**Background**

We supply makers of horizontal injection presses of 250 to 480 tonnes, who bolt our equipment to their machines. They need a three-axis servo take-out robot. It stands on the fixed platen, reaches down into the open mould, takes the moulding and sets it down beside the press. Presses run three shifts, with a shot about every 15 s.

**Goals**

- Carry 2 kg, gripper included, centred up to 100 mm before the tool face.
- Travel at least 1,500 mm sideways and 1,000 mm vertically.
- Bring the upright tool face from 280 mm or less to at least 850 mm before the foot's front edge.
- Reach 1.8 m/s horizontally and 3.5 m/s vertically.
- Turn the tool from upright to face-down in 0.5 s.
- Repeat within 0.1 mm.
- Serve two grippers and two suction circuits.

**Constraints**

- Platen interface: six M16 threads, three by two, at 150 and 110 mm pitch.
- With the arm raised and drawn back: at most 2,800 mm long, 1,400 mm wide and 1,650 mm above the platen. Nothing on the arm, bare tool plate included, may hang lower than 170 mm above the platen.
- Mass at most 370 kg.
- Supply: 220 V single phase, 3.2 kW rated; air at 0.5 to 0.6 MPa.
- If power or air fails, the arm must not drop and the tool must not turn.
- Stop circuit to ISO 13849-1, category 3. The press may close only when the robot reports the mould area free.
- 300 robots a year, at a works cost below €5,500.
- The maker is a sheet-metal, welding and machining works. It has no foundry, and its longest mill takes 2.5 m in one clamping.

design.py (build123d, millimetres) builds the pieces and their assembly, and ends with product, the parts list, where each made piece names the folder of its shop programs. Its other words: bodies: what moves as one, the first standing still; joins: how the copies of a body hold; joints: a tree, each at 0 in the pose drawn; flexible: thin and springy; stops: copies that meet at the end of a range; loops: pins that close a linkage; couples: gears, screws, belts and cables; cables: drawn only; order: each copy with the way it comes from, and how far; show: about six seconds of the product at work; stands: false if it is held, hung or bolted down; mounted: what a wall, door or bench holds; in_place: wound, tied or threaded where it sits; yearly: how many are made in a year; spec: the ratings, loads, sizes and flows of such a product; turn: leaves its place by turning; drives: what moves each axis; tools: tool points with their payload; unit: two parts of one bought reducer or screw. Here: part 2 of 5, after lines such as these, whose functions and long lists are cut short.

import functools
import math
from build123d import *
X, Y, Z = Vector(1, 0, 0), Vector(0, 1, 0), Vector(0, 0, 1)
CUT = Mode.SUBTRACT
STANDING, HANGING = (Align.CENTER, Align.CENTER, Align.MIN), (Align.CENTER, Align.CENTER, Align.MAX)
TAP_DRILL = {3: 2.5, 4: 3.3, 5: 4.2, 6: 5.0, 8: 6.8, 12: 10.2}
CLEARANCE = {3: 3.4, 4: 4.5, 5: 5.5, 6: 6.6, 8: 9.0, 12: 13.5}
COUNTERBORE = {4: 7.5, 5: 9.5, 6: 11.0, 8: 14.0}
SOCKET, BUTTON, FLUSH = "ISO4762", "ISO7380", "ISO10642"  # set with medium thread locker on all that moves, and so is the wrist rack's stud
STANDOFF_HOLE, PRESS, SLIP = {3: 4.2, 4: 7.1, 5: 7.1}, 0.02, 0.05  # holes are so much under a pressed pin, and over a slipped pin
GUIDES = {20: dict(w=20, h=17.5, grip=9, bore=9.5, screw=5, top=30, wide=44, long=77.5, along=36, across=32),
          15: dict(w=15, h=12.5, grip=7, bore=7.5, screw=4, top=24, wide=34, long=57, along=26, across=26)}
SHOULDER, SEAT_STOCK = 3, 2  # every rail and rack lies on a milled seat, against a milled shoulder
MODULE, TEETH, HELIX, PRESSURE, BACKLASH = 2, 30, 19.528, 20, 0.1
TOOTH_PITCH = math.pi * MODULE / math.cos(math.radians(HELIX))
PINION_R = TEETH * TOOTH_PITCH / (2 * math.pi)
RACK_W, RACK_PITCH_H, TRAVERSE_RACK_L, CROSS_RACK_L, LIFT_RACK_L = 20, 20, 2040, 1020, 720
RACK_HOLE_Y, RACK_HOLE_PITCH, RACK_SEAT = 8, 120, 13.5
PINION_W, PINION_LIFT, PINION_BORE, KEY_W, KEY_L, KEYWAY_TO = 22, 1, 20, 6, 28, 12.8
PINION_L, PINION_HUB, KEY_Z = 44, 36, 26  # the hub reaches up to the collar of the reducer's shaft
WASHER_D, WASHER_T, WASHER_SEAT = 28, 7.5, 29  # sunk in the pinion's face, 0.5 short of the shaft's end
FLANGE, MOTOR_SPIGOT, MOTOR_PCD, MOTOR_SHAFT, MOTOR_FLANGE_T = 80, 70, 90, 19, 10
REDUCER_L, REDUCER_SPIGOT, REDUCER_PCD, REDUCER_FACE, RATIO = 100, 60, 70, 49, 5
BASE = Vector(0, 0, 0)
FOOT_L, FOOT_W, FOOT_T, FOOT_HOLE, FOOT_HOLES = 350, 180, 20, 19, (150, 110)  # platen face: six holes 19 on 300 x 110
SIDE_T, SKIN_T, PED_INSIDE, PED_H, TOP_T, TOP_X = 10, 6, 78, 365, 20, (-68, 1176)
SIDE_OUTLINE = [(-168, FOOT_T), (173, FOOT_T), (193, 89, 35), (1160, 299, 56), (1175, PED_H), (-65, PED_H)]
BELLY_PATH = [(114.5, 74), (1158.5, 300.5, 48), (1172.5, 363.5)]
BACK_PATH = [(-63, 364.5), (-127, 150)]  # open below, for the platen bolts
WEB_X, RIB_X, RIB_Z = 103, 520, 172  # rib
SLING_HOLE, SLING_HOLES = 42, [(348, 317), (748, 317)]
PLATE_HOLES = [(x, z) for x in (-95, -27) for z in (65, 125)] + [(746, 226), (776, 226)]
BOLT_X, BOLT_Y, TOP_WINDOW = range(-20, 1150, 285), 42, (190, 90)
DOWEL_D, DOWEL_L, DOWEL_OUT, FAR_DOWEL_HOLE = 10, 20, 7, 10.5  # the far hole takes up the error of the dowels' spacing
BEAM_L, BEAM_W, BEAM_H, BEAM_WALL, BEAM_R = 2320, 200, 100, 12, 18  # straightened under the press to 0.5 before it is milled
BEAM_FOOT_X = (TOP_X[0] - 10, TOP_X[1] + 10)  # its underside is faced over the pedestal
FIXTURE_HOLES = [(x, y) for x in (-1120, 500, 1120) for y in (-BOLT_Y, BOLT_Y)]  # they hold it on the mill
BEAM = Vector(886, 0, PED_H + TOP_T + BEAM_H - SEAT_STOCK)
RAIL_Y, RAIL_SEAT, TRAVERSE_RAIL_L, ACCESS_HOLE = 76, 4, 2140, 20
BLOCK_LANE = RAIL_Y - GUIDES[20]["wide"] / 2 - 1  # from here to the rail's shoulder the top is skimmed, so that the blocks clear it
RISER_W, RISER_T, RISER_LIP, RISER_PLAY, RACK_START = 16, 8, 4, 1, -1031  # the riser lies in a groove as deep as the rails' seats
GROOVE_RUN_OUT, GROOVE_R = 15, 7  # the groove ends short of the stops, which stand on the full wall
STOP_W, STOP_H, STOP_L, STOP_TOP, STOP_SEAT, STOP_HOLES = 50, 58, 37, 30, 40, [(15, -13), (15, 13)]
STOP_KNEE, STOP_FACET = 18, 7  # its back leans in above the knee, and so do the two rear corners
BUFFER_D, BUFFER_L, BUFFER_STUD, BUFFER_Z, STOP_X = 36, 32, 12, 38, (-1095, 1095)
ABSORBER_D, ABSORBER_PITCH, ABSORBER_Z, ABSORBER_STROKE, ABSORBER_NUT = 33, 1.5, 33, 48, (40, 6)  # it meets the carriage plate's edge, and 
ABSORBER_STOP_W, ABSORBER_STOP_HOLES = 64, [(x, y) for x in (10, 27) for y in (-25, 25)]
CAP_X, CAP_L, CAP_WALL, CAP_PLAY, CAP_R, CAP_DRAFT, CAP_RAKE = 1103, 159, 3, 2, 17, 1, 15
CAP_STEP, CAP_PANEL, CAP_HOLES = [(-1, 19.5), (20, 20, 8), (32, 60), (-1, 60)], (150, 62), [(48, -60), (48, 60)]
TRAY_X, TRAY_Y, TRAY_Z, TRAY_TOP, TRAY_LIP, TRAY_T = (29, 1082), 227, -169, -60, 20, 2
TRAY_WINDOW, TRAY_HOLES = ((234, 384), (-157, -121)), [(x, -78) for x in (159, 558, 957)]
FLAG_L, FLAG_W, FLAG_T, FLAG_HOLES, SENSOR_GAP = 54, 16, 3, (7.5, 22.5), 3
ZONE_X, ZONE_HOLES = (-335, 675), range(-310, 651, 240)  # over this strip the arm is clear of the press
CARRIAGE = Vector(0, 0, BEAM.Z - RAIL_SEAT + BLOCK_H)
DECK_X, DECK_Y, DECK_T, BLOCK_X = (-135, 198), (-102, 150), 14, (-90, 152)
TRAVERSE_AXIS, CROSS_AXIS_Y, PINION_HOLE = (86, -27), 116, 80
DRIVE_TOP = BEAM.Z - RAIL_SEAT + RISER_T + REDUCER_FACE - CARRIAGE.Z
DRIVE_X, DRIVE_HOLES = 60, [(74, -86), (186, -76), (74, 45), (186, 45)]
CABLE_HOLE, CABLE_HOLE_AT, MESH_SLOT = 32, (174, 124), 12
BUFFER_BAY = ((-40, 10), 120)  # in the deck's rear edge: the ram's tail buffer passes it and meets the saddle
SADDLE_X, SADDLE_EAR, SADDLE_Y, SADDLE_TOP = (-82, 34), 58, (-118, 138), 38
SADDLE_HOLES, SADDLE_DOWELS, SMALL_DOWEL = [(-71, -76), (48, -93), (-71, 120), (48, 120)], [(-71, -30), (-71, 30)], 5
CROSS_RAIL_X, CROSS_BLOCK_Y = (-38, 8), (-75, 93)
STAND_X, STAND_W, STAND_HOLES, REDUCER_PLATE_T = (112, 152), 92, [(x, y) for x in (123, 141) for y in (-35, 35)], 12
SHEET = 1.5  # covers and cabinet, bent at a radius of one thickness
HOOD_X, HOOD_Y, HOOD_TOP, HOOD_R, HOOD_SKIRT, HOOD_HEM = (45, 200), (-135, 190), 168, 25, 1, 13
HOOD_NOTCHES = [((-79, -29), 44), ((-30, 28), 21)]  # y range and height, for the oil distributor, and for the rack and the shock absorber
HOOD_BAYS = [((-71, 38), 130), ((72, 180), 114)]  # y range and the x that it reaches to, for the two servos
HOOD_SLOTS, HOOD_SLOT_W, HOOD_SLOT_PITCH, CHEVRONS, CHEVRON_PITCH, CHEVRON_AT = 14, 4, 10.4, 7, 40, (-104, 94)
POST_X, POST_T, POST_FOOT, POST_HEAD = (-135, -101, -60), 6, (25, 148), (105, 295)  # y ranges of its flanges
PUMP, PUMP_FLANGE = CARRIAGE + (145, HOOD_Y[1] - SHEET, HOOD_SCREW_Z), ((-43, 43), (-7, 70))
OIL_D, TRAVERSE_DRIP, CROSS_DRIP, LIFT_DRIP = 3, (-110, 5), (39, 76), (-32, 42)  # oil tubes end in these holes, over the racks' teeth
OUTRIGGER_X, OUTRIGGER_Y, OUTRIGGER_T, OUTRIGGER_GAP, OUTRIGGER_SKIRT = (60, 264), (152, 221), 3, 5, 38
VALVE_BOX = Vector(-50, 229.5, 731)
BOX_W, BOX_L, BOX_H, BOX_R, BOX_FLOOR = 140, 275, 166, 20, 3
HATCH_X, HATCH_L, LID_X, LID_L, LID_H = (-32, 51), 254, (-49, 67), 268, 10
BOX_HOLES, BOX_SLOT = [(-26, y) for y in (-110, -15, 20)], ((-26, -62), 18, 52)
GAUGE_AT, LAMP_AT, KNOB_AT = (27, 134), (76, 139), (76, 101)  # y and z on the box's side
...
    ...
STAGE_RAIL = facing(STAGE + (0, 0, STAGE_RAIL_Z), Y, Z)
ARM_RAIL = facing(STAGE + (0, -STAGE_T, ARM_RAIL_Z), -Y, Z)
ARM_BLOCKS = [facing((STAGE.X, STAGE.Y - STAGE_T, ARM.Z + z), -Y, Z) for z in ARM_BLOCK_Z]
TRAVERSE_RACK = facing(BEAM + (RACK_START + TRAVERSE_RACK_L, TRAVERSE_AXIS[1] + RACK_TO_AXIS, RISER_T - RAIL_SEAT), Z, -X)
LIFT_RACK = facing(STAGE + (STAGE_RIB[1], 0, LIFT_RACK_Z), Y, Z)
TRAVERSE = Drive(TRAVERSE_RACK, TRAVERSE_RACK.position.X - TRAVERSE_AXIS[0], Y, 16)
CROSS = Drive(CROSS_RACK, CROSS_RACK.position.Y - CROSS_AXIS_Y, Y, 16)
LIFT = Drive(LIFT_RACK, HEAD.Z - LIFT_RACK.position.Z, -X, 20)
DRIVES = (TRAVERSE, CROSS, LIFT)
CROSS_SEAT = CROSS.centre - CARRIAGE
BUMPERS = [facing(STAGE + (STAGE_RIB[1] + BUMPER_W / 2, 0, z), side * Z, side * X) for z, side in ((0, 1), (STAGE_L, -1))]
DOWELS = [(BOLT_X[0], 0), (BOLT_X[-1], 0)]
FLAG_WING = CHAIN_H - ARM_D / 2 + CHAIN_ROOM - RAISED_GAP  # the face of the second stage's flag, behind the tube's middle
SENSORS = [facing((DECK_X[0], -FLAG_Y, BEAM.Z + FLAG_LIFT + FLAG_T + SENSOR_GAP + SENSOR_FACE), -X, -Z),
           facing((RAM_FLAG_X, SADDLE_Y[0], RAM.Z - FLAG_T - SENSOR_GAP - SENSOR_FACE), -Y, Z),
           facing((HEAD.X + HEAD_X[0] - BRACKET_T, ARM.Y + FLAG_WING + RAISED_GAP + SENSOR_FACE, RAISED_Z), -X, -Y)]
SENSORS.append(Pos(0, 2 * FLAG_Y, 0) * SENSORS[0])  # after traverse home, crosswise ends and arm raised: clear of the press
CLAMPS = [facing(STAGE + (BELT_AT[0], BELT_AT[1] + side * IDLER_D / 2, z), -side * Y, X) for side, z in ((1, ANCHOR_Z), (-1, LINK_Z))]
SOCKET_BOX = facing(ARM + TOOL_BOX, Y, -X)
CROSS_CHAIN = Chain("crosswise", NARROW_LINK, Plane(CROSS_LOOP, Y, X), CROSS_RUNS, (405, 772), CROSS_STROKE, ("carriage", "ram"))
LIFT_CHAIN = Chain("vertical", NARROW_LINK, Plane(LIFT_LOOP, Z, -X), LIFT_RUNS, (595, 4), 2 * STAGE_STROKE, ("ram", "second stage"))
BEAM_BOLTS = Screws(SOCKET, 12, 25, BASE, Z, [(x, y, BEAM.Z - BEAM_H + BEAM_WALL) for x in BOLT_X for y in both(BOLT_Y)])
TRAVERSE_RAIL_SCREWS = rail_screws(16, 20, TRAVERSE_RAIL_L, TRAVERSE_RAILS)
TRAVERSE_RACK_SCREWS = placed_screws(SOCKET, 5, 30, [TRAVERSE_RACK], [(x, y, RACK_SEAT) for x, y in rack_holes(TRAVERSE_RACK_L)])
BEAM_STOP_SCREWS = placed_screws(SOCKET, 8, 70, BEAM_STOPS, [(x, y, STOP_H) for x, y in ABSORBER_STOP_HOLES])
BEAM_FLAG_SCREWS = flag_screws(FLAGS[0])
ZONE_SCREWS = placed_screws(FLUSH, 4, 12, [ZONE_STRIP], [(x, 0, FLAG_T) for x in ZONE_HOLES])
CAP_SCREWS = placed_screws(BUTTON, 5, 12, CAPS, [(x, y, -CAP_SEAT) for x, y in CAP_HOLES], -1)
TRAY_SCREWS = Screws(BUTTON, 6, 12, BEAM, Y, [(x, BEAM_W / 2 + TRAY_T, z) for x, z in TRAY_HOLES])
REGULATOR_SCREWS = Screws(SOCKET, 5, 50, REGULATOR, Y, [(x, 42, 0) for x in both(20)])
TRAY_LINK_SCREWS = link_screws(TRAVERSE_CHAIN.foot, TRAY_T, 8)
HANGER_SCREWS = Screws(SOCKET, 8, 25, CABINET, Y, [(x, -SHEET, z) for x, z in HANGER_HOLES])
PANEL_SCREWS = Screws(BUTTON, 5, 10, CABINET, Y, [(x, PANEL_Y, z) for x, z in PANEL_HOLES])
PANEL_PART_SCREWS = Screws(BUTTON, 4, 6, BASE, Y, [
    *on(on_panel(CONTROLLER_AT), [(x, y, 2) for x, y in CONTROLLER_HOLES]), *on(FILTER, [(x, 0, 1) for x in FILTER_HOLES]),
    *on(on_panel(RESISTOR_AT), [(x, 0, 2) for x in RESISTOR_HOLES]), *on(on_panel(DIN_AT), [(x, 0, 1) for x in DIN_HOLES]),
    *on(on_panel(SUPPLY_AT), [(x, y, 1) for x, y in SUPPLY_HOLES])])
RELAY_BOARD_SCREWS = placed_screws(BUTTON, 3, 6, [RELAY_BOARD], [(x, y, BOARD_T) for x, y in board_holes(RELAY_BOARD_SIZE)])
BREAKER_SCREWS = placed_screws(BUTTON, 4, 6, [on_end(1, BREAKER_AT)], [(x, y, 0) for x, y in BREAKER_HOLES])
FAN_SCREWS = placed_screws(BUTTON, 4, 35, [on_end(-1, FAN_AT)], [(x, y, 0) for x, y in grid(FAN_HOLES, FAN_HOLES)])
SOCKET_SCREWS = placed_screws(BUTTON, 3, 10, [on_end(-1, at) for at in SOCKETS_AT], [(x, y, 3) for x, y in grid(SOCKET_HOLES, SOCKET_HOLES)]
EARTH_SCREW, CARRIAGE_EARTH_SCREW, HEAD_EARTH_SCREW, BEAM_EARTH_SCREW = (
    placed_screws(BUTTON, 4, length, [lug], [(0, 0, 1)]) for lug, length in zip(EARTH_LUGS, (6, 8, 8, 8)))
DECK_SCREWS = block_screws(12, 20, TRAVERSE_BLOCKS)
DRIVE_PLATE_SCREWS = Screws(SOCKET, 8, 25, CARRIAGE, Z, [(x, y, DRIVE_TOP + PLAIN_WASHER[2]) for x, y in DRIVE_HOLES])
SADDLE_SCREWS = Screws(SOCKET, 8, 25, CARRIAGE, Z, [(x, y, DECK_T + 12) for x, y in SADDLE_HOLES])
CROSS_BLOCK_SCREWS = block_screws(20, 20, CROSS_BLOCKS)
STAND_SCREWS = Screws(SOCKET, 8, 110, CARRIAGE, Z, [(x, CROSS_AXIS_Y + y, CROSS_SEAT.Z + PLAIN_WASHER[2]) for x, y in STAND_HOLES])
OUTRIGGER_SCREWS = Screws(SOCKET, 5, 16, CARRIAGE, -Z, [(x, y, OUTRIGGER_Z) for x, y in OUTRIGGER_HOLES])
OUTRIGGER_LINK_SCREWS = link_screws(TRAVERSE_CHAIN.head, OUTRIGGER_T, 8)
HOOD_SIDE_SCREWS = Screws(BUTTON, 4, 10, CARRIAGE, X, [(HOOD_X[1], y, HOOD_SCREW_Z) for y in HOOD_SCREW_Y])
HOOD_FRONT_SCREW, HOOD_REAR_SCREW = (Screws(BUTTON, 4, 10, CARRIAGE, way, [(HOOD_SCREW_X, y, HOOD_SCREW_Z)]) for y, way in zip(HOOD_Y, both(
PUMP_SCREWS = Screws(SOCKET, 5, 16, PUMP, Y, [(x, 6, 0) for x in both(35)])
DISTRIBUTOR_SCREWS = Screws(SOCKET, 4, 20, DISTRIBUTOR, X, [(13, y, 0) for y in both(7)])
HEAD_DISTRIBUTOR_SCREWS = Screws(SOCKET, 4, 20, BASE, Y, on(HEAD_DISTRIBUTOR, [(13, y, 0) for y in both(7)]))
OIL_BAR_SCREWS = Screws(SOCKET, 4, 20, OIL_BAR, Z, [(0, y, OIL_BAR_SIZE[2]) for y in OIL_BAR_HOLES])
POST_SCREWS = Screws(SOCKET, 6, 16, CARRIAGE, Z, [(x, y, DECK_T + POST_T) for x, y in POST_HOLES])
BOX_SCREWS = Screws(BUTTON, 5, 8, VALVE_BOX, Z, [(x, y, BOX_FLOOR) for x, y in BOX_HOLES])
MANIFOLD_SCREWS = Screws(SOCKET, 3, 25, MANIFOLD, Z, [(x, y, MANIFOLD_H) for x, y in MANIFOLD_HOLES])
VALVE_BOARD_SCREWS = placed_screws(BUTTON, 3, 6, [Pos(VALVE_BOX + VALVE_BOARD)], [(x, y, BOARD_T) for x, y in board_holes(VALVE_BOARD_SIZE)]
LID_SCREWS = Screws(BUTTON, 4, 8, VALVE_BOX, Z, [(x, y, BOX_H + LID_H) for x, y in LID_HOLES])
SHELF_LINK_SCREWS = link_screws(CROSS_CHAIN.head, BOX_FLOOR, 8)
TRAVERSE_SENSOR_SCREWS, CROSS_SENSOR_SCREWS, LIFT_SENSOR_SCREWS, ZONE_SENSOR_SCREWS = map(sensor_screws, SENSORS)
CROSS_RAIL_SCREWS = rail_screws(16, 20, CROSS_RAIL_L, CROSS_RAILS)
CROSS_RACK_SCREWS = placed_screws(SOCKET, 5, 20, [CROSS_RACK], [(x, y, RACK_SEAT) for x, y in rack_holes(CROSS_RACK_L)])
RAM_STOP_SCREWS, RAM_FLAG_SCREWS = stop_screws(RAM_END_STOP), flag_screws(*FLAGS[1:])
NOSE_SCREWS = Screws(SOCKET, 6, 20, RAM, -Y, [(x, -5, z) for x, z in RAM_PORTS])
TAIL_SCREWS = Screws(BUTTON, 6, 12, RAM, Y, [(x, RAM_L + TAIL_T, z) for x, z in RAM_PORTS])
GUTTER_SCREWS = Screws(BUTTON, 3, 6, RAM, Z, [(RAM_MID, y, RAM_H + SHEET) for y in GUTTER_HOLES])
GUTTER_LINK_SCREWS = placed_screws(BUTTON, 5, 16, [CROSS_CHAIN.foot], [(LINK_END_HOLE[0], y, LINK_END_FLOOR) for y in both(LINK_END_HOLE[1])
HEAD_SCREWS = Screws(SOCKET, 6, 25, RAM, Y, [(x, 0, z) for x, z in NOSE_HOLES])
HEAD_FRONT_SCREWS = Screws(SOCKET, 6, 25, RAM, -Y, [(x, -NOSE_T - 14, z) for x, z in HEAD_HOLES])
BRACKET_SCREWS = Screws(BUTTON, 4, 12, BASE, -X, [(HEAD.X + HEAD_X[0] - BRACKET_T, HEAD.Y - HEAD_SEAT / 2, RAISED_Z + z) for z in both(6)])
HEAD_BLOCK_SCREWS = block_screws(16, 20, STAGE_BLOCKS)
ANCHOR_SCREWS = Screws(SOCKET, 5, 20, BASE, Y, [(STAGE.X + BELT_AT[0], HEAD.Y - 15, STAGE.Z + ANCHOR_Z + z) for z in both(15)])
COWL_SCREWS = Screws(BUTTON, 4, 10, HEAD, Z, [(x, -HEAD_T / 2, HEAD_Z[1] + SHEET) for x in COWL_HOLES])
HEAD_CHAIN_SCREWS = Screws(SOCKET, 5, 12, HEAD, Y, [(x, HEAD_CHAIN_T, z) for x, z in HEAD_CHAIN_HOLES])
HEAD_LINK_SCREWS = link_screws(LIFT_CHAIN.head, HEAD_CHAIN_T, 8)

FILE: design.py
# ---- Stages
STAGE_RAIL_SCREWS, ARM_RAIL_SCREWS = rail_screws(16, 20, STAGE_RAIL_L, [STAGE_RAIL]), rail_screws(16, 15, ARM_RAIL_L, [ARM_RAIL])
LIFT_RACK_SCREWS = placed_screws(SOCKET, 5, 20, [LIFT_RACK], [(x, y, RACK_SEAT) for x, y in rack_holes(LIFT_RACK_L)])
STAGE_FLAG_SCREWS = Screws(BUTTON, 4, 6, ARM, -X, [(-ARM_W / 2 - STAGE_FLAG_T, 0, RAISED_Z - ARM.Z + z) for z in both(6)])
BUMPER_SCREWS = Screws(SOCKET, 6, 20, BASE, Y, [seat for place in BUMPERS for seat in on(place, [(0, 9, z) for z in BUMPER_HOLES])])
LIFT_BUFFER_SCREWS = [placed_screws(SOCKET, 8, 16, [place], [(0, LIFT_BUFFER_Y, -7)], -1) for place in BUMPERS]
STAGE_ENDS = ((0, -1), (STAGE_L, 1))  # height and outward way of the profile's ends
END_SCREWS = [Screws(SOCKET, 6, 25, STAGE, side * Z, [(x, y, z + side * 9) for x, y in STAGE_PORTS]) for z, side in STAGE_ENDS]
FORK_SCREWS = [Screws(SOCKET, 6, 20, STAGE, side * Z, [(BELT_AT[0] + x, BELT_AT[1], z + side * 9) for x in FORK_HOLES]) for z, side in STAGE_ENDS]
JACKS = [(BELT_AT[0], BELT_AT[1] + y) for y in JACK_Y]
COVER_FRONT_SCREWS = Screws(BUTTON, 4, 8, STAGE, -Y, [(x, COVER_Y[0], z + side * END_T / 2) for z, side in STAGE_ENDS for x in COVER_HOLES_X])
COVER_SIDE_SCREWS = Screws(BUTTON, 4, 8, STAGE, X, [(COVER_X[1], y, z + side * END_T / 2) for z, side in STAGE_ENDS for y in COVER_HOLES_Y])
CLAMP_SCREWS = [placed_screws(SOCKET, 4, 16, [clamp], [(x, y, CLAMP_T) for x, y in CLAMP_HOLES]) for clamp in CLAMPS]
ARM_BLOCK_SCREWS = block_screws(8, 15, ARM_BLOCKS)
NUT_STRIP = facing((ARM.X + ARM_W / 2 - ARM_WALL, ARM.Y + LINK_Y, STAGE.Z + LINK_Z), -X, Z)
LINK_SCREWS = placed_screws(SOCKET, 5, 20, [NUT_STRIP], [(x, 0, -ARM_WALL - LINK_T) for x in LINK_HOLES], -1)
STRIP_SCREWS = Screws(FLUSH, 4, 10, ARM, X, [(ARM_W / 2, LINK_Y, z) for z in STRIP_HOLES])
TOOL_BOX_SCREWS = placed_screws(SOCKET, 4, 16, [SOCKET_BOX], [(x, 4, TOOL_BOX_SIZE[2]) for x in (10, -19)])
WING_SCREWS = Screws(BUTTON, 4, 12, ARM, X, [(ARM_W / 2 + WING_T, WING_Y, z) for z in WING_HOLES])
WING_LINK_SCREWS = link_screws(LIFT_CHAIN.foot, WING_T)
TENON_SCREWS = Screws(BUTTON, 4, 12, ARM, -Y, [(x, -ARM_D / 2, z) for x, z in TENON_HOLES])
# ---- Wrist
CUFF_SCREWS = Screws(SOCKET, 6, 20, ARM, -Z, [(x, y, -CUFF_T - 8) for x, y in CUFF_HOLES])
CYLINDER_SCREWS = Screws(SOCKET, 5, 80, ARM, Z, [(x, y, NECK_END + NECK_FOOT) for x, y in grid(CYLINDER_HOLES, CYLINDER_HOLES)])
AIR_BLOCK = facing(ARM + (0, NECK_D / 2, -70), Y, -X)
AIR_BLOCK_SCREWS = placed_screws(SOCKET, 4, 20, [AIR_BLOCK], [(x, 0, 12) for x in both(18)])
WRIST_COVER_SCREWS = Screws(FLUSH, 4, 12, PIVOT, X, [(HOUSING_W / 2, y, z) for y, z in WRIST_COVER_HOLES])
BRIDGE_HOLES = (-34, -14)
BRIDGE_SCREWS = Screws(FLUSH, 4, 16, PIVOT, -Y, [(x, BRIDGE_Y - BRIDGE_T, z) for x in both((SWIVEL_W - CHEEK_T) / 2) for z in BRIDGE_HOLES])
TOOL_PLATE_SCREWS = Screws(FLUSH, 6, 16, TOOL_FACE, -Y, [(0, 0, z) for z in TOOL_SCREWS])


# =====================================================================================================================
# Pedestal
# =====================================================================================================================

def make_foot_plate():
    with BuildPart() as foot:
        pad(Z, (0, FOOT_T), corners(both(FOOT_L / 2), both(FOOT_W / 2), 2))
        with GridLocations(*FOOT_HOLES, 3, 2):
            Hole(FOOT_HOLE / 2)
    return foot.part


def pedestal_side(span):
    pad(Y, span, SIDE_OUTLINE)
    rounds(Y, span, SLING_HOLE, SLING_HOLES, CUT)


def make_front_side():
    span = (-PED_INSIDE - SIDE_T, -PED_INSIDE)
    with BuildPart() as side:
        pedestal_side(span)
        rounds(Y, span, 5, PLATE_HOLES, CUT)  # M5, for the rating plates
    return side.part


def make_rear_side():
    with BuildPart() as side:
        pedestal_side((PED_INSIDE, PED_INSIDE + SIDE_T))
        tapped(BASE, HANGER_SCREWS)
    return side.part


def make_belly_plate():
    with BuildPart() as belly:
        folded(Y, both(PED_INSIDE), BELLY_PATH, SKIN_T)
    return belly.part


def make_back_plate():
    with BuildPart() as back:
        folded(Y, both(PED_INSIDE), BACK_PATH, SKIN_T)
    return back.part


def bulkhead(x, bottom):
    block((x, x + SIDE_T), both(PED_INSIDE), (bottom, PED_H))
    rounds(X, (x, x + SIDE_T), 80, [(0, PED_H - 95)], CUT)  # vent and hand hole


def make_pedestal_web():
    with BuildPart() as web:
        bulkhead(WEB_X, FOOT_T)
    return web.part


def make_pedestal_rib():
    with BuildPart() as rib:
        bulkhead(RIB_X, RIB_Z)
    return rib.part


def make_top_plate():
    span = (PED_H, PED_H + TOP_T)
    with BuildPart() as top:
        pad(Z, span, corners(TOP_X, both(FOOT_W / 2), 2))
        with BuildSketch(Plane.XY.offset(PED_H)):
            with Locations(*[(x + BOLT_X.step / 2, 0) for x in BOLT_X[:-1]]):
                RectangleRounded(*TOP_WINDOW, 20)
        extrude(amount=TOP_T, mode=CUT)
        tapped(BASE, BEAM_BOLTS, through=5)
        rounds(Z, span, DOWEL_D - PRESS, DOWELS, CUT)
    return top.part


# =====================================================================================================================
# Traverse beam
# =====================================================================================================================

RAIL_SHOULDER, RISER_SHOULDER = RAIL_Y - GUIDES[20]["w"] / 2, TRAVERSE_RACK.position.Y + RISER_LIP
RISER_GROOVE = corners((RACK_START - GROOVE_RUN_OUT, RACK_START + TRAVERSE_RACK_L + GROOVE_RUN_OUT),
                       (RISER_SHOULDER - RISER_LIP - RISER_W - RISER_PLAY, RISER_SHOULDER), GROOVE_R)


def make_traverse_beam():
    length = both(BEAM_L / 2)
    with BuildPart() as beam:
        pad(X, length, corners(both(BEAM_W / 2), (-BEAM_H, 0), BEAM_R))
        pad(X, length, corners(both(BEAM_W / 2 - BEAM_WALL), (BEAM_WALL - BEAM_H, -BEAM_WALL), BEAM_R - BEAM_WALL), CUT)
        for edge, depth in ((BLOCK_LANE, SEAT_STOCK), (RAIL_SHOULDER, RAIL_SEAT)):  # rail seats, each with a shoulder
            for y in ((-BEAM_W, -edge), (edge, BEAM_W)):
                block(length, y, (-depth, 0), CUT)
        pad(Z, (-RAIL_SEAT, 0), RISER_GROOVE, CUT)
        block([x - BEAM.X for x in BEAM_FOOT_X], both(BEAM_W), (-BEAM_H, SEAT_STOCK - BEAM_H), CUT)
        rounds(Z, (-BEAM_WALL, 0), ACCESS_HOLE, [(seat.X - BEAM.X, seat.Y) for seat in BEAM_BOLTS.seats], CUT)
        for (x, y), d in zip(DOWELS, (DOWEL_D + SLIP, FAR_DOWEL_HOLE)):
            rounds(Z, (-BEAM_H, BEAM_WALL - BEAM_H), d, [(x - BEAM.X, y)], CUT)
        rounds(Z, (-BEAM_H, 0), CLEARANCE[8], FIXTURE_HOLES, CUT)
        clearance(BEAM, BEAM_BOLTS)
        tapped(BEAM, TRAVERSE_RAIL_SCREWS, TRAVERSE_RACK_SCREWS, BEAM_STOP_SCREWS, BEAM_FLAG_SCREWS, ZONE_SCREWS, CAP_SCREWS, TRAY_SCREWS, REGULATOR_SCREWS,
               BEAM_EARTH_SCREW, through=8)
    return beam.part


def rack(length):
    """Teeth toward +y, screwed down on z = 0."""
    slant, spare = math.tan(math.radians(HELIX)), 2
    gaps = [(k + 0.5) * TOOTH_PITCH + slant * RACK_W / 2 for k in range(-spare, round(length / TOOTH_PITCH) + spare)]
    teeth = [point for centre in gaps for point in tooth_gap(MODULE, centre, RACK_PITCH_H, HELIX)]
    with BuildPart() as bar:
        with BuildSketch():
            Polygon((teeth[0][0], 0), (teeth[-1][0], 0), *teeth[::-1], align=None)
        extrude(amount=RACK_W * math.hypot(1, slant), dir=Vector(-slant, 0, 1).normalized())
        block((0, length), (0, RACK_PITCH_H + 2 * MODULE), (0, RACK_W), Mode.INTERSECT)
        with Locations(*[(x, y, RACK_W) for x, y in rack_holes(length)]):
            CounterBoreHole(CLEARANCE[5] / 2, COUNTERBORE[5] / 2, RACK_W - RACK_SEAT)
    return bar.part


def make_traverse_rack():
    return rack(TRAVERSE_RACK_L)


def make_crosswise_rack():
    return rack(CROSS_RACK_L)


def make_vertical_rack():
    return rack(LIFT_RACK_L)


def make_rack_riser():
    """Its back lies against the groove's shoulder, and the rack against its lip."""
    length = (0, TRAVERSE_RACK_L)
    with BuildPart() as riser:
        block(length, (-RISER_LIP, RISER_W), (-RISER_T, RISER_LIP))
        block(length, (0, RISER_W), (0, RISER_LIP), CUT)
        rounds(Z, (-RISER_T, 0), CLEARANCE[5], rack_holes(TRAVERSE_RACK_L), CUT)
    return riser.part


def stop_facet(side):
    """The plane of one bevelled rear corner; it runs out at the knee."""
    tip = Vector(STOP_L, side * STOP_W / 2, STOP_KNEE)
    on_side, on_back = Vector(STOP_TOP - STOP_FACET, tip.Y, STOP_H), Vector(STOP_TOP, tip.Y - side * STOP_FACET, STOP_H)
    return Plane(tip, z_dir=(on_side - tip).cross(on_back - tip) * side)


def make_end_stop():
    with BuildPart() as stop:
        pad(Y, both(STOP_W / 2), [(0, 0), (STOP_L, 0), (STOP_L, STOP_KNEE), (STOP_TOP, STOP_H, 3), (0, STOP_H)])
        for side in (-1, 1):
            split(bisect_by=stop_facet(side), keep=Keep.BOTTOM)
        with Locations(*[(x, y, STOP_H) for x, y in STOP_HOLES]):
            CounterBoreHole(CLEARANCE[8] / 2, COUNTERBORE[8] / 2, STOP_H - STOP_SEAT)
        rounds(X, (0, BUFFER_STUD + 3), 8, [(0, BUFFER_Z)], CUT)
        rounds(X, (0, BUFFER_STUD + 7), TAP_DRILL[8], [(0, BUFFER_Z)], CUT)
    return stop.part

def make_absorber_stop():
    with BuildPart() as stop:
        pad(Z, (0, STOP_H), corners((0, STOP_L), both(ABSORBER_STOP_W / 2), 3))
        rounds(X, (0, STOP_L), ABSORBER_D + 0.5, [(0, ABSORBER_Z)], CUT)
        rounds(Z, (0, STOP_H), CLEARANCE[8], ABSORBER_STOP_HOLES, CUT)
    return stop.part


def cap_body(inset):
    """The end cap's outside, or the room in it: drafted along x, with a raked, rounded end."""
    grow, rake = 2 * (CAP_PLAY + CAP_WALL - inset), math.radians(CAP_RAKE)
    end = Plane((CAP_L - inset / math.cos(rake), 0, BEAM_H / 2), z_dir=(math.cos(rake), 0, -math.sin(rake)))
    with BuildPart() as body:
        with BuildSketch(Plane.YZ):
            RectangleRounded(BEAM_W + grow, BEAM_H + grow, CAP_R - inset)
        extrude(amount=CAP_L + 20, taper=CAP_DRAFT)
        split(bisect_by=end, keep=Keep.BOTTOM)
        fillet(body.faces().sort_by(Axis.X)[-1].edges(), CAP_R - 3.5 - inset)
    return body.part, end


def make_end_cap(drilled=True):
    outside, end = cap_body(0)
    face = Plane(end.origin - Z.cross(end.z_dir).cross(end.z_dir) * -BEAM_H / 2 / math.cos(math.radians(CAP_RAKE)), Y, end.z_dir)
    with BuildPart() as cap:
        add(outside)
        add(cap_body(CAP_WALL)[0], mode=CUT)
        pad(Y, both(BEAM_W), CAP_STEP, CUT)
        with BuildSketch(face):  # the sunk panel, with three short ribs above and below its field
            RectangleRounded(*CAP_PANEL, 6)
            with GridLocations(36, CAP_PANEL[1] - 12, 3, 2):
                Rectangle(6, 12, mode=CUT)
            RectangleRounded(CAP_PANEL[0] - 30, CAP_PANEL[1] - 30, 3, mode=CUT)
        extrude(amount=0.6, dir=-X, mode=CUT)
        if drilled:
            rounds(Z, (-BEAM_H, 0), CLEARANCE[5], CAP_HOLES, CUT)
    return cap.part


def make_chain_tray():
    wall = (BEAM_W / 2, BEAM_W / 2 + TRAY_T)
    with BuildPart() as tray:
        folded(X, TRAY_X, [(wall[0], TRAY_TOP), (wall[0], TRAY_Z), (TRAY_Y, TRAY_Z), (TRAY_Y, TRAY_Z + TRAY_LIP)], TRAY_T)
        pad(Y, wall, [(TRAY_X[1] - 90, TRAY_TOP), (TRAY_X[1], TRAY_TOP - 75), (TRAY_X[1], TRAY_TOP)], CUT)
        fillet(tray.edges().filter_by(Axis.Y).filter_by_position(Axis.Y, TRAY_Y - TRAY_T, TRAY_Y).group_by(Axis.Z)[-1], 6)
        pad(Y, wall, corners(*TRAY_WINDOW, 3), CUT)
        clearance(BEAM, TRAY_SCREWS, TRAY_LINK_SCREWS)
    return tray.part


def make_sensor_flag():
    with BuildPart() as flag:
        pad(Z, (0, FLAG_T), corners((0, FLAG_L), both(FLAG_W / 2), 2))
        with Locations(*[(x, 0, FLAG_T) for x in FLAG_HOLES]):
            CounterSinkHole(CLEARANCE[4] / 2, 1.12 * 4, counter_sink_angle=90)
    return flag.part


def make_zone_strip():
    with BuildPart() as strip:
        block(ZONE_X, both(FLAG_W / 2), (0, FLAG_T))
        with Locations(*[(x, 0, FLAG_T) for x in ZONE_HOLES]):
            CounterSinkHole(CLEARANCE[4] / 2, 1.12 * 4, counter_sink_angle=90)
    return strip.part


# =====================================================================================================================
# Cabinet
# =====================================================================================================================

def pierced(origin, screws, d):
    """Holes for the clinched standoffs that screws go into."""
    with Locations(*screws.places(origin)):
        Cylinder(d / 2, screws.length + 5, align=HANGING, mode=CUT)


def make_cabinet_shell():
    half = CAB_W / 2 - SHEET
    with BuildPart() as shell:
        folded(X, both(half), [(CAB_D, CAB_H - CAB_LIP), (CAB_D, CAB_H), (0, CAB_H), (0, 0), (CAB_D, 0), (CAB_D, CAB_LIP)], SHEET)
        for x in ((-half, CAB_LIP - CAB_W / 2 + 0.5), (CAB_W / 2 - CAB_LIP - 0.5, half)):  # room for the ends' lips
            block(x, (CAB_D - 3 * SHEET, CAB_D), (0, CAB_H), CUT)
        for x in ((-half, 2 - half), (half - 2, half)):  # and for their back bends
            block(x, (0, 3 * SHEET), (0, CAB_H), CUT)
        pierced(CABINET, PANEL_SCREWS, STANDOFF_HOLE[5])
    return shell.part


def cabinet_end(side):
    x, wall = side * CAB_W / 2, tuple(sorted((side * CAB_W / 2, side * (CAB_W / 2 - SHEET))))
    path = [(x - side * CAB_LAP, -SHEET), (x, -SHEET), (x, CAB_D), (x - side * CAB_LIP, CAB_D)]
    folded(Z, (0, CAB_H), path[::side], SHEET)
    return wall


def make_breaker_end():
    with BuildPart() as end:
        wall = cabinet_end(1)
        pad(X, wall, corners(*[(at - size / 2, at + size / 2) for at, size in zip(BREAKER_AT, BREAKER_WINDOW)], 1), CUT)
        rounds(X, wall, TRUNK_HOLE, [TRUNK_AT], CUT)
        rounds(X, wall, CLEARANCE[4], SPARE_HOLES, CUT)
        slots(X, wall, 5, [((130, z), (220, z)) for z in range(240, 335, 12)])  # air outlet
        clearance(CABINET, BREAKER_SCREWS)
    return end.part


def make_fan_end():
    with BuildPart() as end:
        wall = cabinet_end(-1)
        chords = [(v, min(math.sqrt((FAN_W / 2 - 5) ** 2 - v * v), 52)) for v in row(FAN_W, 10)]
        slots(X, wall, 5, [((FAN_AT[0] - u, FAN_AT[1] + v), (FAN_AT[0] + u, FAN_AT[1] + v)) for v, u in chords])
        rounds(X, wall, SOCKET_HOLE + 0.5, SOCKETS_AT, CUT)
        rounds(X, wall, 20.4, [MAINS_AT], CUT)
        tab = DOOR_INSET - CAB_W / 2
        pad(Y, (CAB_D - SHEET, CAB_D), corners((tab - 1.5, tab + SHEET + 1.5), (DOOR_TAB_Z[0] - 1.5, DOOR_TAB_Z[1] + 1.5), 1), CUT)
        clearance(CABINET, FAN_SCREWS, SOCKET_SCREWS)
    return end.part


def make_cabinet_door():
    half, top, front, bend = CAB_W / 2 - DOOR_INSET, CAB_H - DOOR_INSET, CAB_D + DOOR_D, 2 * SHEET
    face = (front - SHEET, front)
    with BuildPart() as door:
        folded(Z, (DOOR_INSET + bend, top - bend), [(half, CAB_D), (half, front), (-half, front), (-half, CAB_D)], SHEET)
        folded(X, both(half - bend), [(CAB_D, DOOR_INSET), (front, DOOR_INSET), (front, top), (CAB_D, top)], SHEET)
        pad(Y, face, corners(*[(at - size / 2, at + size / 2) for at, size in zip(LATCH_AT, LATCH_WINDOW)], 1), CUT)
        slots(Y, face, 4, [((x, 90), (x, 115)) for x in DOOR_SLOTS])
        low, high = DOOR_TAB_Z
        pad(X, (-half, SHEET - half), [(CAB_D, low), (CAB_D, high), (CAB_D - DOOR_TAB_L, high, 4), (CAB_D - DOOR_TAB_L, low, 4)])
    return door.part


def make_cabinet_hanger():
    span = (-SHEET - HANGER_T, -SHEET)
    with BuildPart() as hanger:
        pad(Y, span, corners(both(HANGER_W / 2), HANGER_Z, 3))
        pad(Y, span, corners(both(200), (HANGER_Z[0] + 30, HANGER_Z[1] - 30), 15), CUT)
        clearance(CABINET, HANGER_SCREWS)
    return hanger.part


def make_mounting_panel():
    with BuildPart() as panel:
        pad(Y, (PANEL_LIFT, PANEL_Y), corners(both(PANEL_W / 2), PANEL_Z, 5))
        clearance(CABINET, PANEL_SCREWS)
        tapped(CABINET, PANEL_PART_SCREWS, EARTH_SCREW, through=2)
        pierced(CABINET, RELAY_BOARD_SCREWS, STANDOFF_HOLE[3])
    return panel.part


def board(size):
    with BuildPart() as laminate:
        Box(*size, BOARD_T, align=STANDING)
        rounds(Z, (0, BOARD_T), 3.2, board_holes(size), CUT)
    return laminate.part


def make_relay_board():
    return board(RELAY_BOARD_SIZE)


def make_valve_board():
    return board(VALVE_BOARD_SIZE)


# =====================================================================================================================
# Carriage
# =====================================================================================================================

def make_carriage_plate():
    span, ((left, right), depth), rear = (0, DECK_T), BUFFER_BAY, DECK_Y[1]
    *front, last = corners(DECK_X, DECK_Y, 4)
    with BuildPart() as deck:
        pad(Z, span, [*front, (right, rear, 4), (right, depth, 9), (left, depth, 9), (left, rear, 4), last])
        rounds(Z, span, PINION_HOLE, [TRAVERSE_AXIS], CUT)
        rounds(Z, span, CABLE_HOLE, [CABLE_HOLE_AT], CUT)
        rounds(Z, span, SMALL_DOWEL - PRESS, SADDLE_DOWELS, CUT)
        clearance(CARRIAGE, DECK_SCREWS, sunk=True)
        tapped(CARRIAGE, DRIVE_PLATE_SCREWS, SADDLE_SCREWS, POST_SCREWS, through=4)
        rounds(Z, span, OIL_D + 0.1, [TRAVERSE_DRIP], CUT)
        tapped(CARRIAGE, DISTRIBUTOR_SCREWS, TRAVERSE_SENSOR_SCREWS, ZONE_SENSOR_SCREWS)
    return deck.part


def make_drive_plate():
    span, (x, y) = (DECK_T, DRIVE_TOP), TRAVERSE_AXIS
    right, front, rear, lobe = HOOD_X[1] - SHEET, HOOD_Y[0] + SHEET, HOOD_Y[1] - SHEET, x - FLANGE / 2 - 4
    with BuildPart() as plate:
        pad(Z, span, [(DRIVE_X, front, 4), (right, front, 4), (right, rear, 4), (DRIVE_X, rear, 4),
                      (DRIVE_X, y + 48, 12), (lobe, y + 28, 12), (lobe, y - 28, 12), (DRIVE_X, y - 48, 12)])
        rounds(Z, span, REDUCER_SPIGOT, [TRAVERSE_AXIS], CUT)
        lead_in(plate, REDUCER_SPIGOT)
        rounds(Z, span, CABLE_HOLE, [CABLE_HOLE_AT], CUT)
        shift = (MESH_SLOT - CLEARANCE[8]) / 2
        slots(Z, span, CLEARANCE[8], [((u, v - shift), (u, v + shift)) for u, v in DRIVE_HOLES])  # they set the mesh
        clearance(CARRIAGE, TRAVERSE.reducer_screws, sunk=True)
        tapped(CARRIAGE, STAND_SCREWS, OUTRIGGER_SCREWS, through=7)
        tapped(CARRIAGE, HOOD_SIDE_SCREWS, HOOD_FRONT_SCREW, HOOD_REAR_SCREW, PUMP_SCREWS)
        tapped(CARRIAGE, CARRIAGE_EARTH_SCREW, through=8)
    return plate.part


def make_saddle():
    (left, right), (front, rear), span = SADDLE_X, SADDLE_Y, (DECK_T, SADDLE_TOP + SHOULDER)
    with BuildPart() as saddle:
        pad(Z, span, [(left, front, 4), (SADDLE_EAR, front, 4), (SADDLE_EAR, front + 36, 4), (right, front + 36, 9),
                      (right, rear - 36, 9), (SADDLE_EAR, rear - 36, 4), (SADDLE_EAR, rear, 4), (left, rear, 4)])
        block((left, CROSS_RAIL_X[1] + GUIDES[20]["wide"] / 2), SADDLE_Y, (SADDLE_TOP, span[1]), CUT)  # the blocks' seat and their shoulder
        rounds(Z, span, SMALL_DOWEL + SLIP, SADDLE_DOWELS, CUT)
        clearance(CARRIAGE, CROSS_BLOCK_SCREWS, SADDLE_SCREWS, sunk=True)
        tapped(CARRIAGE, CROSS_SENSOR_SCREWS, OIL_BAR_SCREWS)
    return saddle.part


def make_reducer_stand():
    y, z = (CROSS_AXIS_Y - STAND_W / 2, CROSS_AXIS_Y + STAND_W / 2), (DRIVE_TOP, CROSS_SEAT.Z - REDUCER_PLATE_T)
    with BuildPart() as stand:
        block(STAND_X, y, z)
        rounds(X, STAND_X, 44, [(CROSS_AXIS_Y, sum(z) / 2)], CUT)  # the mesh is felt through here
        clearance(CARRIAGE, STAND_SCREWS)
    return stand.part


def make_reducer_plate():
    span, shift = (CROSS_SEAT.Z - REDUCER_PLATE_T, CROSS_SEAT.Z), (MESH_SLOT - CLEARANCE[8]) / 2
    with BuildPart() as plate:
        pad(Z, span, corners((CROSS_SEAT.X - 44, STAND_X[1]), (CROSS_AXIS_Y - STAND_W / 2, CROSS_AXIS_Y + STAND_W / 2), 4))
        rounds(Z, span, REDUCER_SPIGOT, [(CROSS_SEAT.X, CROSS_AXIS_Y)], CUT)
        lead_in(plate, REDUCER_SPIGOT)
        slots(Z, span, CLEARANCE[8], [((u - shift, CROSS_AXIS_Y + v), (u + shift, CROSS_AXIS_Y + v)) for u, v in STAND_HOLES])
        rounds(Z, span, OIL_D + 0.1, [CROSS_DRIP], CUT)
        clearance(CARRIAGE, CROSS.reducer_screws, sunk=True)
    return plate.part


KEYWAY = [(0, -KEY_W / 2), (KEYWAY_TO, -KEY_W / 2, 0.5), (KEYWAY_TO, KEY_W / 2, 0.5), (0, KEY_W / 2)]  # DIN 6885


def pinion_hub_profile():
    """(radius, z) from the wheel's face up."""
    r = PINION_HUB / 2
    return [(r + 3, PINION_W), (r, PINION_W + 3), (r, PINION_L - 0.5), (r - 0.5, PINION_L)]


def make_pinion():
    twist = math.degrees(PINION_W * math.tan(math.radians(HELIX)) / PINION_R)
    with BuildPart() as pinion:
        add(Solid.extrude_linear_with_rotation(gear_outline(MODULE, TEETH, HELIX), (0, 0, 0), (0, 0, PINION_W), -twist))
        turned([(0, PINION_W), *pinion_hub_profile(), (0, PINION_L)])
        rounds(Z, (0, PINION_L), PINION_BORE, mode=CUT)
        rounds(Z, (0, WASHER_T), WASHER_SEAT, mode=CUT)
        fillet(pinion.edges(Select.LAST).filter_by(GeomType.CIRCLE).group_by(SortBy.RADIUS)[-1].sort_by(Axis.Z)[-1], 0.5)
        lead_in(pinion, PINION_BORE)
        pad(Z, (0, PINION_L), KEYWAY, CUT)
    return pinion.part


def make_pinion_washer():
    hole, rim = CLEARANCE[6] / 2, 1.12 * 6
    with BuildPart() as washer:
        turned([(rim, 0), (WASHER_D / 2 - 0.5, 0), (WASHER_D / 2, 0.5), (WASHER_D / 2, WASHER_T), (hole, WASHER_T), (hole, rim - hole)])
    return washer.part


def make_carriage_hood():
    (left, right), (front, rear), bend = HOOD_X, HOOD_Y, 2 * SHEET
    wall, top, hinge = (right - SHEET, right), (HOOD_TOP - SHEET, HOOD_TOP), (front + HOOD_R + 4, rear - bend - 4)
    with BuildPart() as hood:
        folded(X, (left, wall[0] - 0.5), [(rear, HOOD_HEM), (rear, HOOD_TOP), (front, HOOD_TOP, HOOD_R - SHEET), (front, HOOD_SKIRT)], SHEET)
        block((right - bend - SHEET, right), (hinge[0] - 2, hinge[1] + 2), top, CUT)  # bend reliefs
        folded(Y, hinge, [(right, HOOD_TOP - 10), (right, HOOD_TOP), (right - 10, HOOD_TOP)], SHEET)
        pad(X, wall, [(front, HOOD_SKIRT), (86, HOOD_SKIRT), (86, HOOD_HEM), (rear, HOOD_HEM), (rear, HOOD_TOP - bend),
                      (front, HOOD_TOP - bend, HOOD_R - bend)])
        for y, height in HOOD_NOTCHES:
            block(wall, y, (0, height), CUT)
        for y, depth in HOOD_BAYS:
            pad(Z, top, corners((left - 10, depth), y, 5), CUT)
        with Locations(((left + wall[0]) / 2, front + HOOD_R / 2, HOOD_TOP - HOOD_R / 2)):
            with GridLocations(HOOD_SLOT_PITCH, 1, HOOD_SLOTS, 1):
                Box(HOOD_SLOT_W, HOOD_R + 2, HOOD_R + 2, mode=CUT)
        with BuildSketch(across(X, wall[0])):
            with Locations(*[(CHEVRON_AT[0] + k * CHEVRON_PITCH, CHEVRON_AT[1]) for k in range(CHEVRONS)]):
                Polygon((0, -11), (2, -11), (20, 0), (2, 11), (0, 11), (9, 0), align=None)
        extrude(amount=SHEET, mode=CUT)
        bay = PUMP - CARRIAGE + (PUMP_FLANGE[0][0] - 2, 0, PUMP_FLANGE[1][1] + 2)  # it lifts off past the pump
        block((bay.X, wall[0]), (rear - SHEET, rear), (0, bay.Z), CUT)
        clearance(CARRIAGE, HOOD_SIDE_SCREWS, HOOD_FRONT_SCREW, HOOD_REAR_SCREW)
    return hood.part


def make_chain_outrigger():
    top = OUTRIGGER_Z + OUTRIGGER_T
    with BuildPart() as outrigger:
        folded(X, OUTRIGGER_X, [(OUTRIGGER_Y[1], top - OUTRIGGER_SKIRT), (OUTRIGGER_Y[1], top), (OUTRIGGER_Y[0], top)], OUTRIGGER_T)
        clearance(CARRIAGE, OUTRIGGER_SCREWS, OUTRIGGER_LINK_SCREWS)
    return outrigger.part


def make_valve_post():
    toe, web, tip = POST_X
    top, ((_, slot), _, length) = VALVE_BOX.Z - CARRIAGE.Z, BOX_SLOT
    with BuildPart() as post:
        folded(Y, (POST_FOOT[0], POST_HEAD[1]), [(toe, DECK_T), (web + POST_T, DECK_T), (web + POST_T, top - POST_T), (tip, top - POST_T)], POST_T)
        pad(X, (toe, tip), [(POST_FOOT[0], DECK_T), (POST_FOOT[1], DECK_T), (POST_FOOT[1], 50), (POST_HEAD[1], top - 30), (POST_HEAD[1], top),
                            (POST_HEAD[0], top), (POST_HEAD[0], top - 30), (POST_FOOT[0], 50)], Mode.INTERSECT)
        block((toe, tip), [VALVE_BOX.Y + slot + y for y in both(length / 2 + 4)], (top - 3 * POST_T, top), CUT)  # the cables pass here
        clearance(CARRIAGE, POST_SCREWS)
        tapped(CARRIAGE, BOX_SCREWS, through=2)
    return post.part


def make_valve_box_tray():
    """Floor and ends; the rear end's window is folded in as a shelf for the drag chain."""
    half, end, t = BOX_W / 2 - SHEET, BOX_L / 2, BOX_FLOOR
    mid, wide, ((x, y), width, length) = RAM_MID - VALVE_BOX.X, CROSS_CHAIN.width / 2, BOX_SLOT
    with BuildPart() as tray:
        folded(X, both(half), [(-end, BOX_H), (-end, 0), (end, 0), (end, BOX_H)], t)
        pad(Y, both(end), [(-half, 0), (half, 0), (half, BOX_H - SHEET, SHEET), (-half, BOX_H - SHEET, BOX_R - SHEET)], Mode.INTERSECT)
        block((mid - wide - t, mid + wide + t), (end - t, end), (SHELF_Z - CHAIN_H - 2, SHELF_Z + 3 * t), CUT)
        folded(X, (mid - wide, mid + wide), [(end - LINK_END + 3, SHELF_Z), (end, SHELF_Z), (end, SHELF_Z + 4 * t)], t)
        slots(Z, (0, t), width, [[(x, y + reach) for reach in both((length - width) / 2)]])
        slots(Y, (-end, t - end), 4, [[(u, z) for z in BOX_VENT_Z] for u in BOX_VENT_X])
        rounds(Y, (-end, t - end), CLEARANCE[4], [BOX_FRONT_HOLE], CUT)
        clearance(VALVE_BOX, BOX_SCREWS, SHELF_LINK_SCREWS)
        tapped(VALVE_BOX, MANIFOLD_SCREWS, through=1)
        pierced(VALVE_BOX, VALVE_BOARD_SCREWS, STANDOFF_HOLE[3])
    return tray.part


def make_valve_box_shell():
    half = BOX_W / 2
    wall = (half - SHEET, half)
    with BuildPart() as shell:
        folded(Y, both(BOX_L / 2), [(half, 0), (half, BOX_H), (-half, BOX_H, BOX_R - SHEET), (-half, 0)], SHEET)
        pad(Z, (BOX_H - SHEET, BOX_H), corners(HATCH_X, both(HATCH_L / 2), 4), CUT)
        pad(X, wall, corners(*[(at - GAUGE_HOLE / 2, at + GAUGE_HOLE / 2) for at in GAUGE_AT]), CUT)
        rounds(X, wall, LAMP_HOLE, [LAMP_AT], CUT)
        rounds(X, wall, KNOB_HOLE, [KNOB_AT], CUT)
        rounds(X, wall, CLEARANCE[3], [(KNOB_AT[0] + y, KNOB_AT[1]) for y in both(22)], CUT)
        pierced(VALVE_BOX, LID_SCREWS, STANDOFF_HOLE[4])
    return shell.part


def make_valve_box_lid():
    (left, right), end, top, bend = LID_X, LID_L / 2, BOX_H + LID_H, 2 * SHEET
    with BuildPart() as lid:
        folded(Y, both(end - bend), [(right, BOX_H), (right, top), (left, top), (left, BOX_H)], SHEET)
        folded(X, (left + bend, right - bend), [(end, BOX_H), (end, top), (-end, top), (-end, BOX_H)], SHEET)
        clearance(VALVE_BOX, LID_SCREWS)
    return lid.part


# =====================================================================================================================
# Ram and head
# =====================================================================================================================

def ram_section():
    """The extrusion's outline, with stock on the seats, and its void, as (x, z) corners."""
    left, right = RAM_X
    ledge, back, pad_top = RAM_FLOOR + SEAT_STOCK, RACK_BACK + SEAT_STOCK, RAM_FLOOR + RACK_W
    outline = [(left, -SHOULDER, 1), (RAM_LEDGE, -SHOULDER, 1), (RAM_LEDGE, ledge, 1), (back, ledge, 1), (back, pad_top - 3), (right, pad_top),
               (right, RAM_H, 2), (left, RAM_H, 2)]
    (inner, low), (_, high) = RAM_PORTS[2:]
    wall, boss, half = right - RAM_WALL, inner - PORT_BOSS / 2 + 1, PORT_BOSS / 2
    side = [(wall, RAM_FLOOR, 1), (wall, low - half, 1), (boss, low - half, 3), (boss, low + half, 3), (wall, low + half, 1),
            (wall, high - half, 1), (boss, high - half, 3), (boss, RAM_H - RAM_WALL, 1)]
    return outline, side + [(2 * RAM_MID - x, z, r) for x, z, r in side[::-1]]


def make_ram():
    (outline, void), length = ram_section(), (0, RAM_L)
    with BuildPart() as ram:
        pad(Y, length, outline)
        pad(Y, length, void, CUT)
        rounds(Y, length, TAP_DRILL[6], RAM_PORTS, CUT)
        for x, y in (((RAM_X[0], RAM_RIB[0]), length), ((RAM_RIB[1], RAM_LEDGE), length), (RAM_RIB, (RAM_RIB_END, RAM_L))):  # seats of the rails and the stop
            block(x, y, (-SHOULDER, 0), CUT)
        block((RACK_BACK, RAM_LEDGE), length, (RAM_FLOOR, RAM_FLOOR + RACK_W), CUT)  # the rack's seat and shoulder
        rounds(Y, (0, DOWEL_L / 2 + 3), SMALL_DOWEL + SLIP, RAM_DOWELS, CUT)
        rounds(X, (RAM_MID, RAM_X[1]), RAM_HOLE, [(y, RAM_HOLE_Z) for y in RAM_HOLE_Y], CUT)
        rounds(X, (RAM_X[0], RAM_MID), RAM_HOLE, [(y + RAM_STAGGER, RAM_HOLE_Z) for y in RAM_HOLE_Y], CUT)
        tapped(RAM, CROSS_RAIL_SCREWS, CROSS_RACK_SCREWS, RAM_STOP_SCREWS, RAM_FLAG_SCREWS, NOSE_SCREWS, TAIL_SCREWS, GUTTER_SCREWS, GUTTER_LINK_SCREWS, through=4)
    return ram.part


def make_nose_plate():
    span = (-NOSE_T, 0)
    with BuildPart() as nose:
        pad(Y, span, corners(NOSE_X, NOSE_Z, 3))
        rounds(Y, span, 8, [NOSE_BUFFER], CUT)
        rounds(Y, span, SMALL_DOWEL - PRESS, RAM_DOWELS + HEAD_DOWELS, CUT)
        clearance(RAM, NOSE_SCREWS, sunk=True)
        clearance(RAM, HEAD_SCREWS)
        tapped(RAM, HEAD_FRONT_SCREWS, through=2)
    return nose.part


def make_tail_plate():
    with BuildPart() as tail:
        pad(Y, (RAM_L, RAM_L + TAIL_T), corners(RAM_X, (0, RAM_H), 2))
        clearance(RAM, TAIL_SCREWS)
    return tail.part


def make_ram_gutter():
    left, right = RAM_X[0] + 1, RAM_X[1] - 1
    with BuildPart() as gutter:
        folded(Y, GUTTER_Y, [(left, RAM_H + GUTTER_H), (left, RAM_H), (right, RAM_H), (right, RAM_H + GUTTER_H)], SHEET)
        chamfer(gutter.edges().filter_by(Axis.X).group_by(Axis.Z)[-1], 5)
        clearance(RAM, GUTTER_SCREWS, GUTTER_LINK_SCREWS)
    return gutter.part

def make_head_plate():
    span, (left, right), (low, high) = (-HEAD_T, 0), HEAD_X, HEAD_Z
    shoulder = STAGE.X + GUIDES[20]["wide"] / 2 - HEAD.X
    notch = lambda z, depth: [(shoulder, z), (shoulder, z + depth, 6.5), (shoulder + NOTCH_W, z + depth, 6.5), (shoulder + NOTCH_W, z, 2)]
    with BuildPart() as head:
        pad(Y, span, [(left, low, 3), *notch(low, NOTCH_DEPTH), (right, low, 3), (right, high, 3), *notch(high, -NOTCH_DEPTH)[::-1], (left, high, 3)])
        block((left, shoulder), (-HEAD_T, -HEAD_SEAT), HEAD_Z, CUT)  # the blocks' seat, and their shoulder, which sets the mesh
        rounds(Y, span, REDUCER_SPIGOT, mode=CUT)
        lead_in(head, REDUCER_SPIGOT)
        rounds(Y, span, SMALL_DOWEL + SLIP, [(RAM.X + x - HEAD.X, RAM.Z + z - HEAD.Z) for x, z in HEAD_DOWELS], CUT)
        rounds(Y, span, OIL_D + 0.1, [LIFT_DRIP], CUT)
        clearance(HEAD, LIFT.reducer_screws, HEAD_BLOCK_SCREWS, ANCHOR_SCREWS, HEAD_FRONT_SCREWS, sunk=True)
        tapped(HEAD, HEAD_SCREWS, HEAD_CHAIN_SCREWS, through=11)
        tapped(HEAD, COWL_SCREWS, BRACKET_SCREWS, HEAD_EARTH_SCREW, HEAD_DISTRIBUTOR_SCREWS)
    return head.part


def make_switch_bracket():
    side, tip = HEAD_X[0], SENSORS[2].position - HEAD - Y * 10
    with BuildPart() as bracket:
        pad(X, (side - BRACKET_T, side), corners((tip.Y, -1), [tip.Z + z for z in both(BRACKET_H / 2)], 3))
        clearance(HEAD, BRACKET_SCREWS)
        tapped(HEAD, LIFT_SENSOR_SCREWS, through=2)
    return bracket.part


def make_head_cowl():
    side, top = HEAD_X[1] + SHEET, HEAD_Z[1] + SHEET
    with BuildPart() as cowl:
        folded(Y, COWL_Y, [(side, COWL_BOTTOM), (side, top), (COWL_X, top)], SHEET)
        fillet(cowl.edges().filter_by(Axis.X).group_by(Axis.Z)[0], 8)
        pad(Z, (HEAD_Z[1], top), corners((COWL_X - 10, 0), (COWL_Y[0] - 10, 2), 3), CUT)  # the buffer lands here
        clearance(HEAD, COWL_SCREWS)
    return cowl.part


def make_head_chain_plate():
    with BuildPart() as plate:
        pad(Y, (0, HEAD_CHAIN_T), corners(HEAD_CHAIN_X, HEAD_CHAIN_Z, 5))
        clearance(HEAD, HEAD_CHAIN_SCREWS, HEAD_LINK_SCREWS)
    return plate.part


ANCHOR = STAGE + (BELT_AT[0], BELT_AT[1] + BELT_R, ANCHOR_Z)  # on the back of the belt's rear run


def make_belt_anchor():
    with BuildPart() as anchor:
        pad(Y, (0, HEAD.Y - HEAD_T - ANCHOR.Y), corners(both(CLAMP_W / 2), both(CLAMP_L / 2), 2))
        tapped(ANCHOR, ANCHOR_SCREWS, CLAMP_SCREWS[0])
    return anchor.part


def make_belt_clamp():
    """Its grooves take fourteen of the belt's teeth; its two ledges guide the belt and stop 0.3 short of the other jaw."""
    track = both(BELT_W / 2 + 0.5)
    with BuildPart() as clamp:
        pad(Z, (0.3 - BELT_TOOTH - BELT_BACK, CLAMP_T), corners(both(CLAMP_W / 2), both(CLAMP_L / 2), 2))
        block(track, both(CLAMP_L), (-CLAMP_T, -BELT_TOOTH), CUT)
        slots(Z, (-CLAMP_T, 0), CLAMP_GROOVE, [[(x, y) for x in track] for y in row(CLAMP_L, BELT_PITCH, 3)])
        rounds(Z, both(CLAMP_T), CLEARANCE[4], CLAMP_HOLES, CUT)
    return clamp.part


# =====================================================================================================================
# Telescopic arm
# =====================================================================================================================

def stage_section():
    """The extrusion's outline, with stock on both faces, and its voids."""
    return corners(STAGE_X, (-STAGE_T - SEAT_STOCK, SHOULDER), 1), [corners(x, y, 1.5) for x, y in STAGE_VOIDS]


def make_first_stage():
    (outline, voids), length = stage_section(), (0, STAGE_L)
    with BuildPart() as stage:
        pad(Z, length, outline)
        for void in voids:
            pad(Z, length, void, CUT)
        rounds(Z, length, TAP_DRILL[6], STAGE_PORTS, CUT)
        for x in ((STAGE_X[0], STAGE_RIB[0]), (STAGE_RIB[1], STAGE_X[1])):  # seats of the rail and the rack
            block(x, (0, SHOULDER), length, CUT)
        block((STAGE_X[0], GUIDES[15]["w"] / 2), (-STAGE_T - SEAT_STOCK, -STAGE_T), length, CUT)  # seat of the arm's rail
        dowels = [point - STAGE for place in BUMPERS for point in on(place, [(0, 0, BUMPER_DOWEL_Z)])]
        rounds(Y, (STAGE_VOIDS[1][1][1], 0), BUMPER_DOWEL + SLIP, [(point.X, point.Z) for point in dowels], CUT)
        tapped(STAGE, STAGE_RAIL_SCREWS, ARM_RAIL_SCREWS, BUMPER_SCREWS, *END_SCREWS, through=3)
        tapped(STAGE, LIFT_RACK_SCREWS, through=7)
    return stage.part


def make_buffer_bracket():
    """Its leg is pinned and screwed to the stage's back, from the profile's end at z = 0 on; the buffer stands on its shelf."""
    with BuildPart() as bracket:
        pad(X, both(BUMPER_W / 2), [(0, -BUMPER_T), (BUMPER_REACH, -BUMPER_T), (BUMPER_REACH, 0), (BUMPER_T, 0), (BUMPER_T, BUMPER_LEG), (0, BUMPER_LEG)])
        rounds(Y, (0, BUMPER_T), BUMPER_DOWEL - PRESS, [(0, BUMPER_DOWEL_Z)], CUT)
        clearance(BUMPERS[0].position, BUMPER_SCREWS, LIFT_BUFFER_SCREWS[0], sunk=True)
    return bracket.part


def make_stage_flag():
    """It is on the second stage, and its wing stands before the face of the switch when the arm is up."""
    side, tip = -ARM_W / 2, SENSORS[2].position - ARM - X * (SENSOR_W + BRACKET_H) / 2
    with BuildPart() as flag:
        folded(Z, [tip.Z + z for z in both(BRACKET_H / 2)], [(side, -8), (side, FLAG_WING), (tip.X, FLAG_WING)], STAGE_FLAG_T)
        clearance(ARM, STAGE_FLAG_SCREWS)
    return flag.part
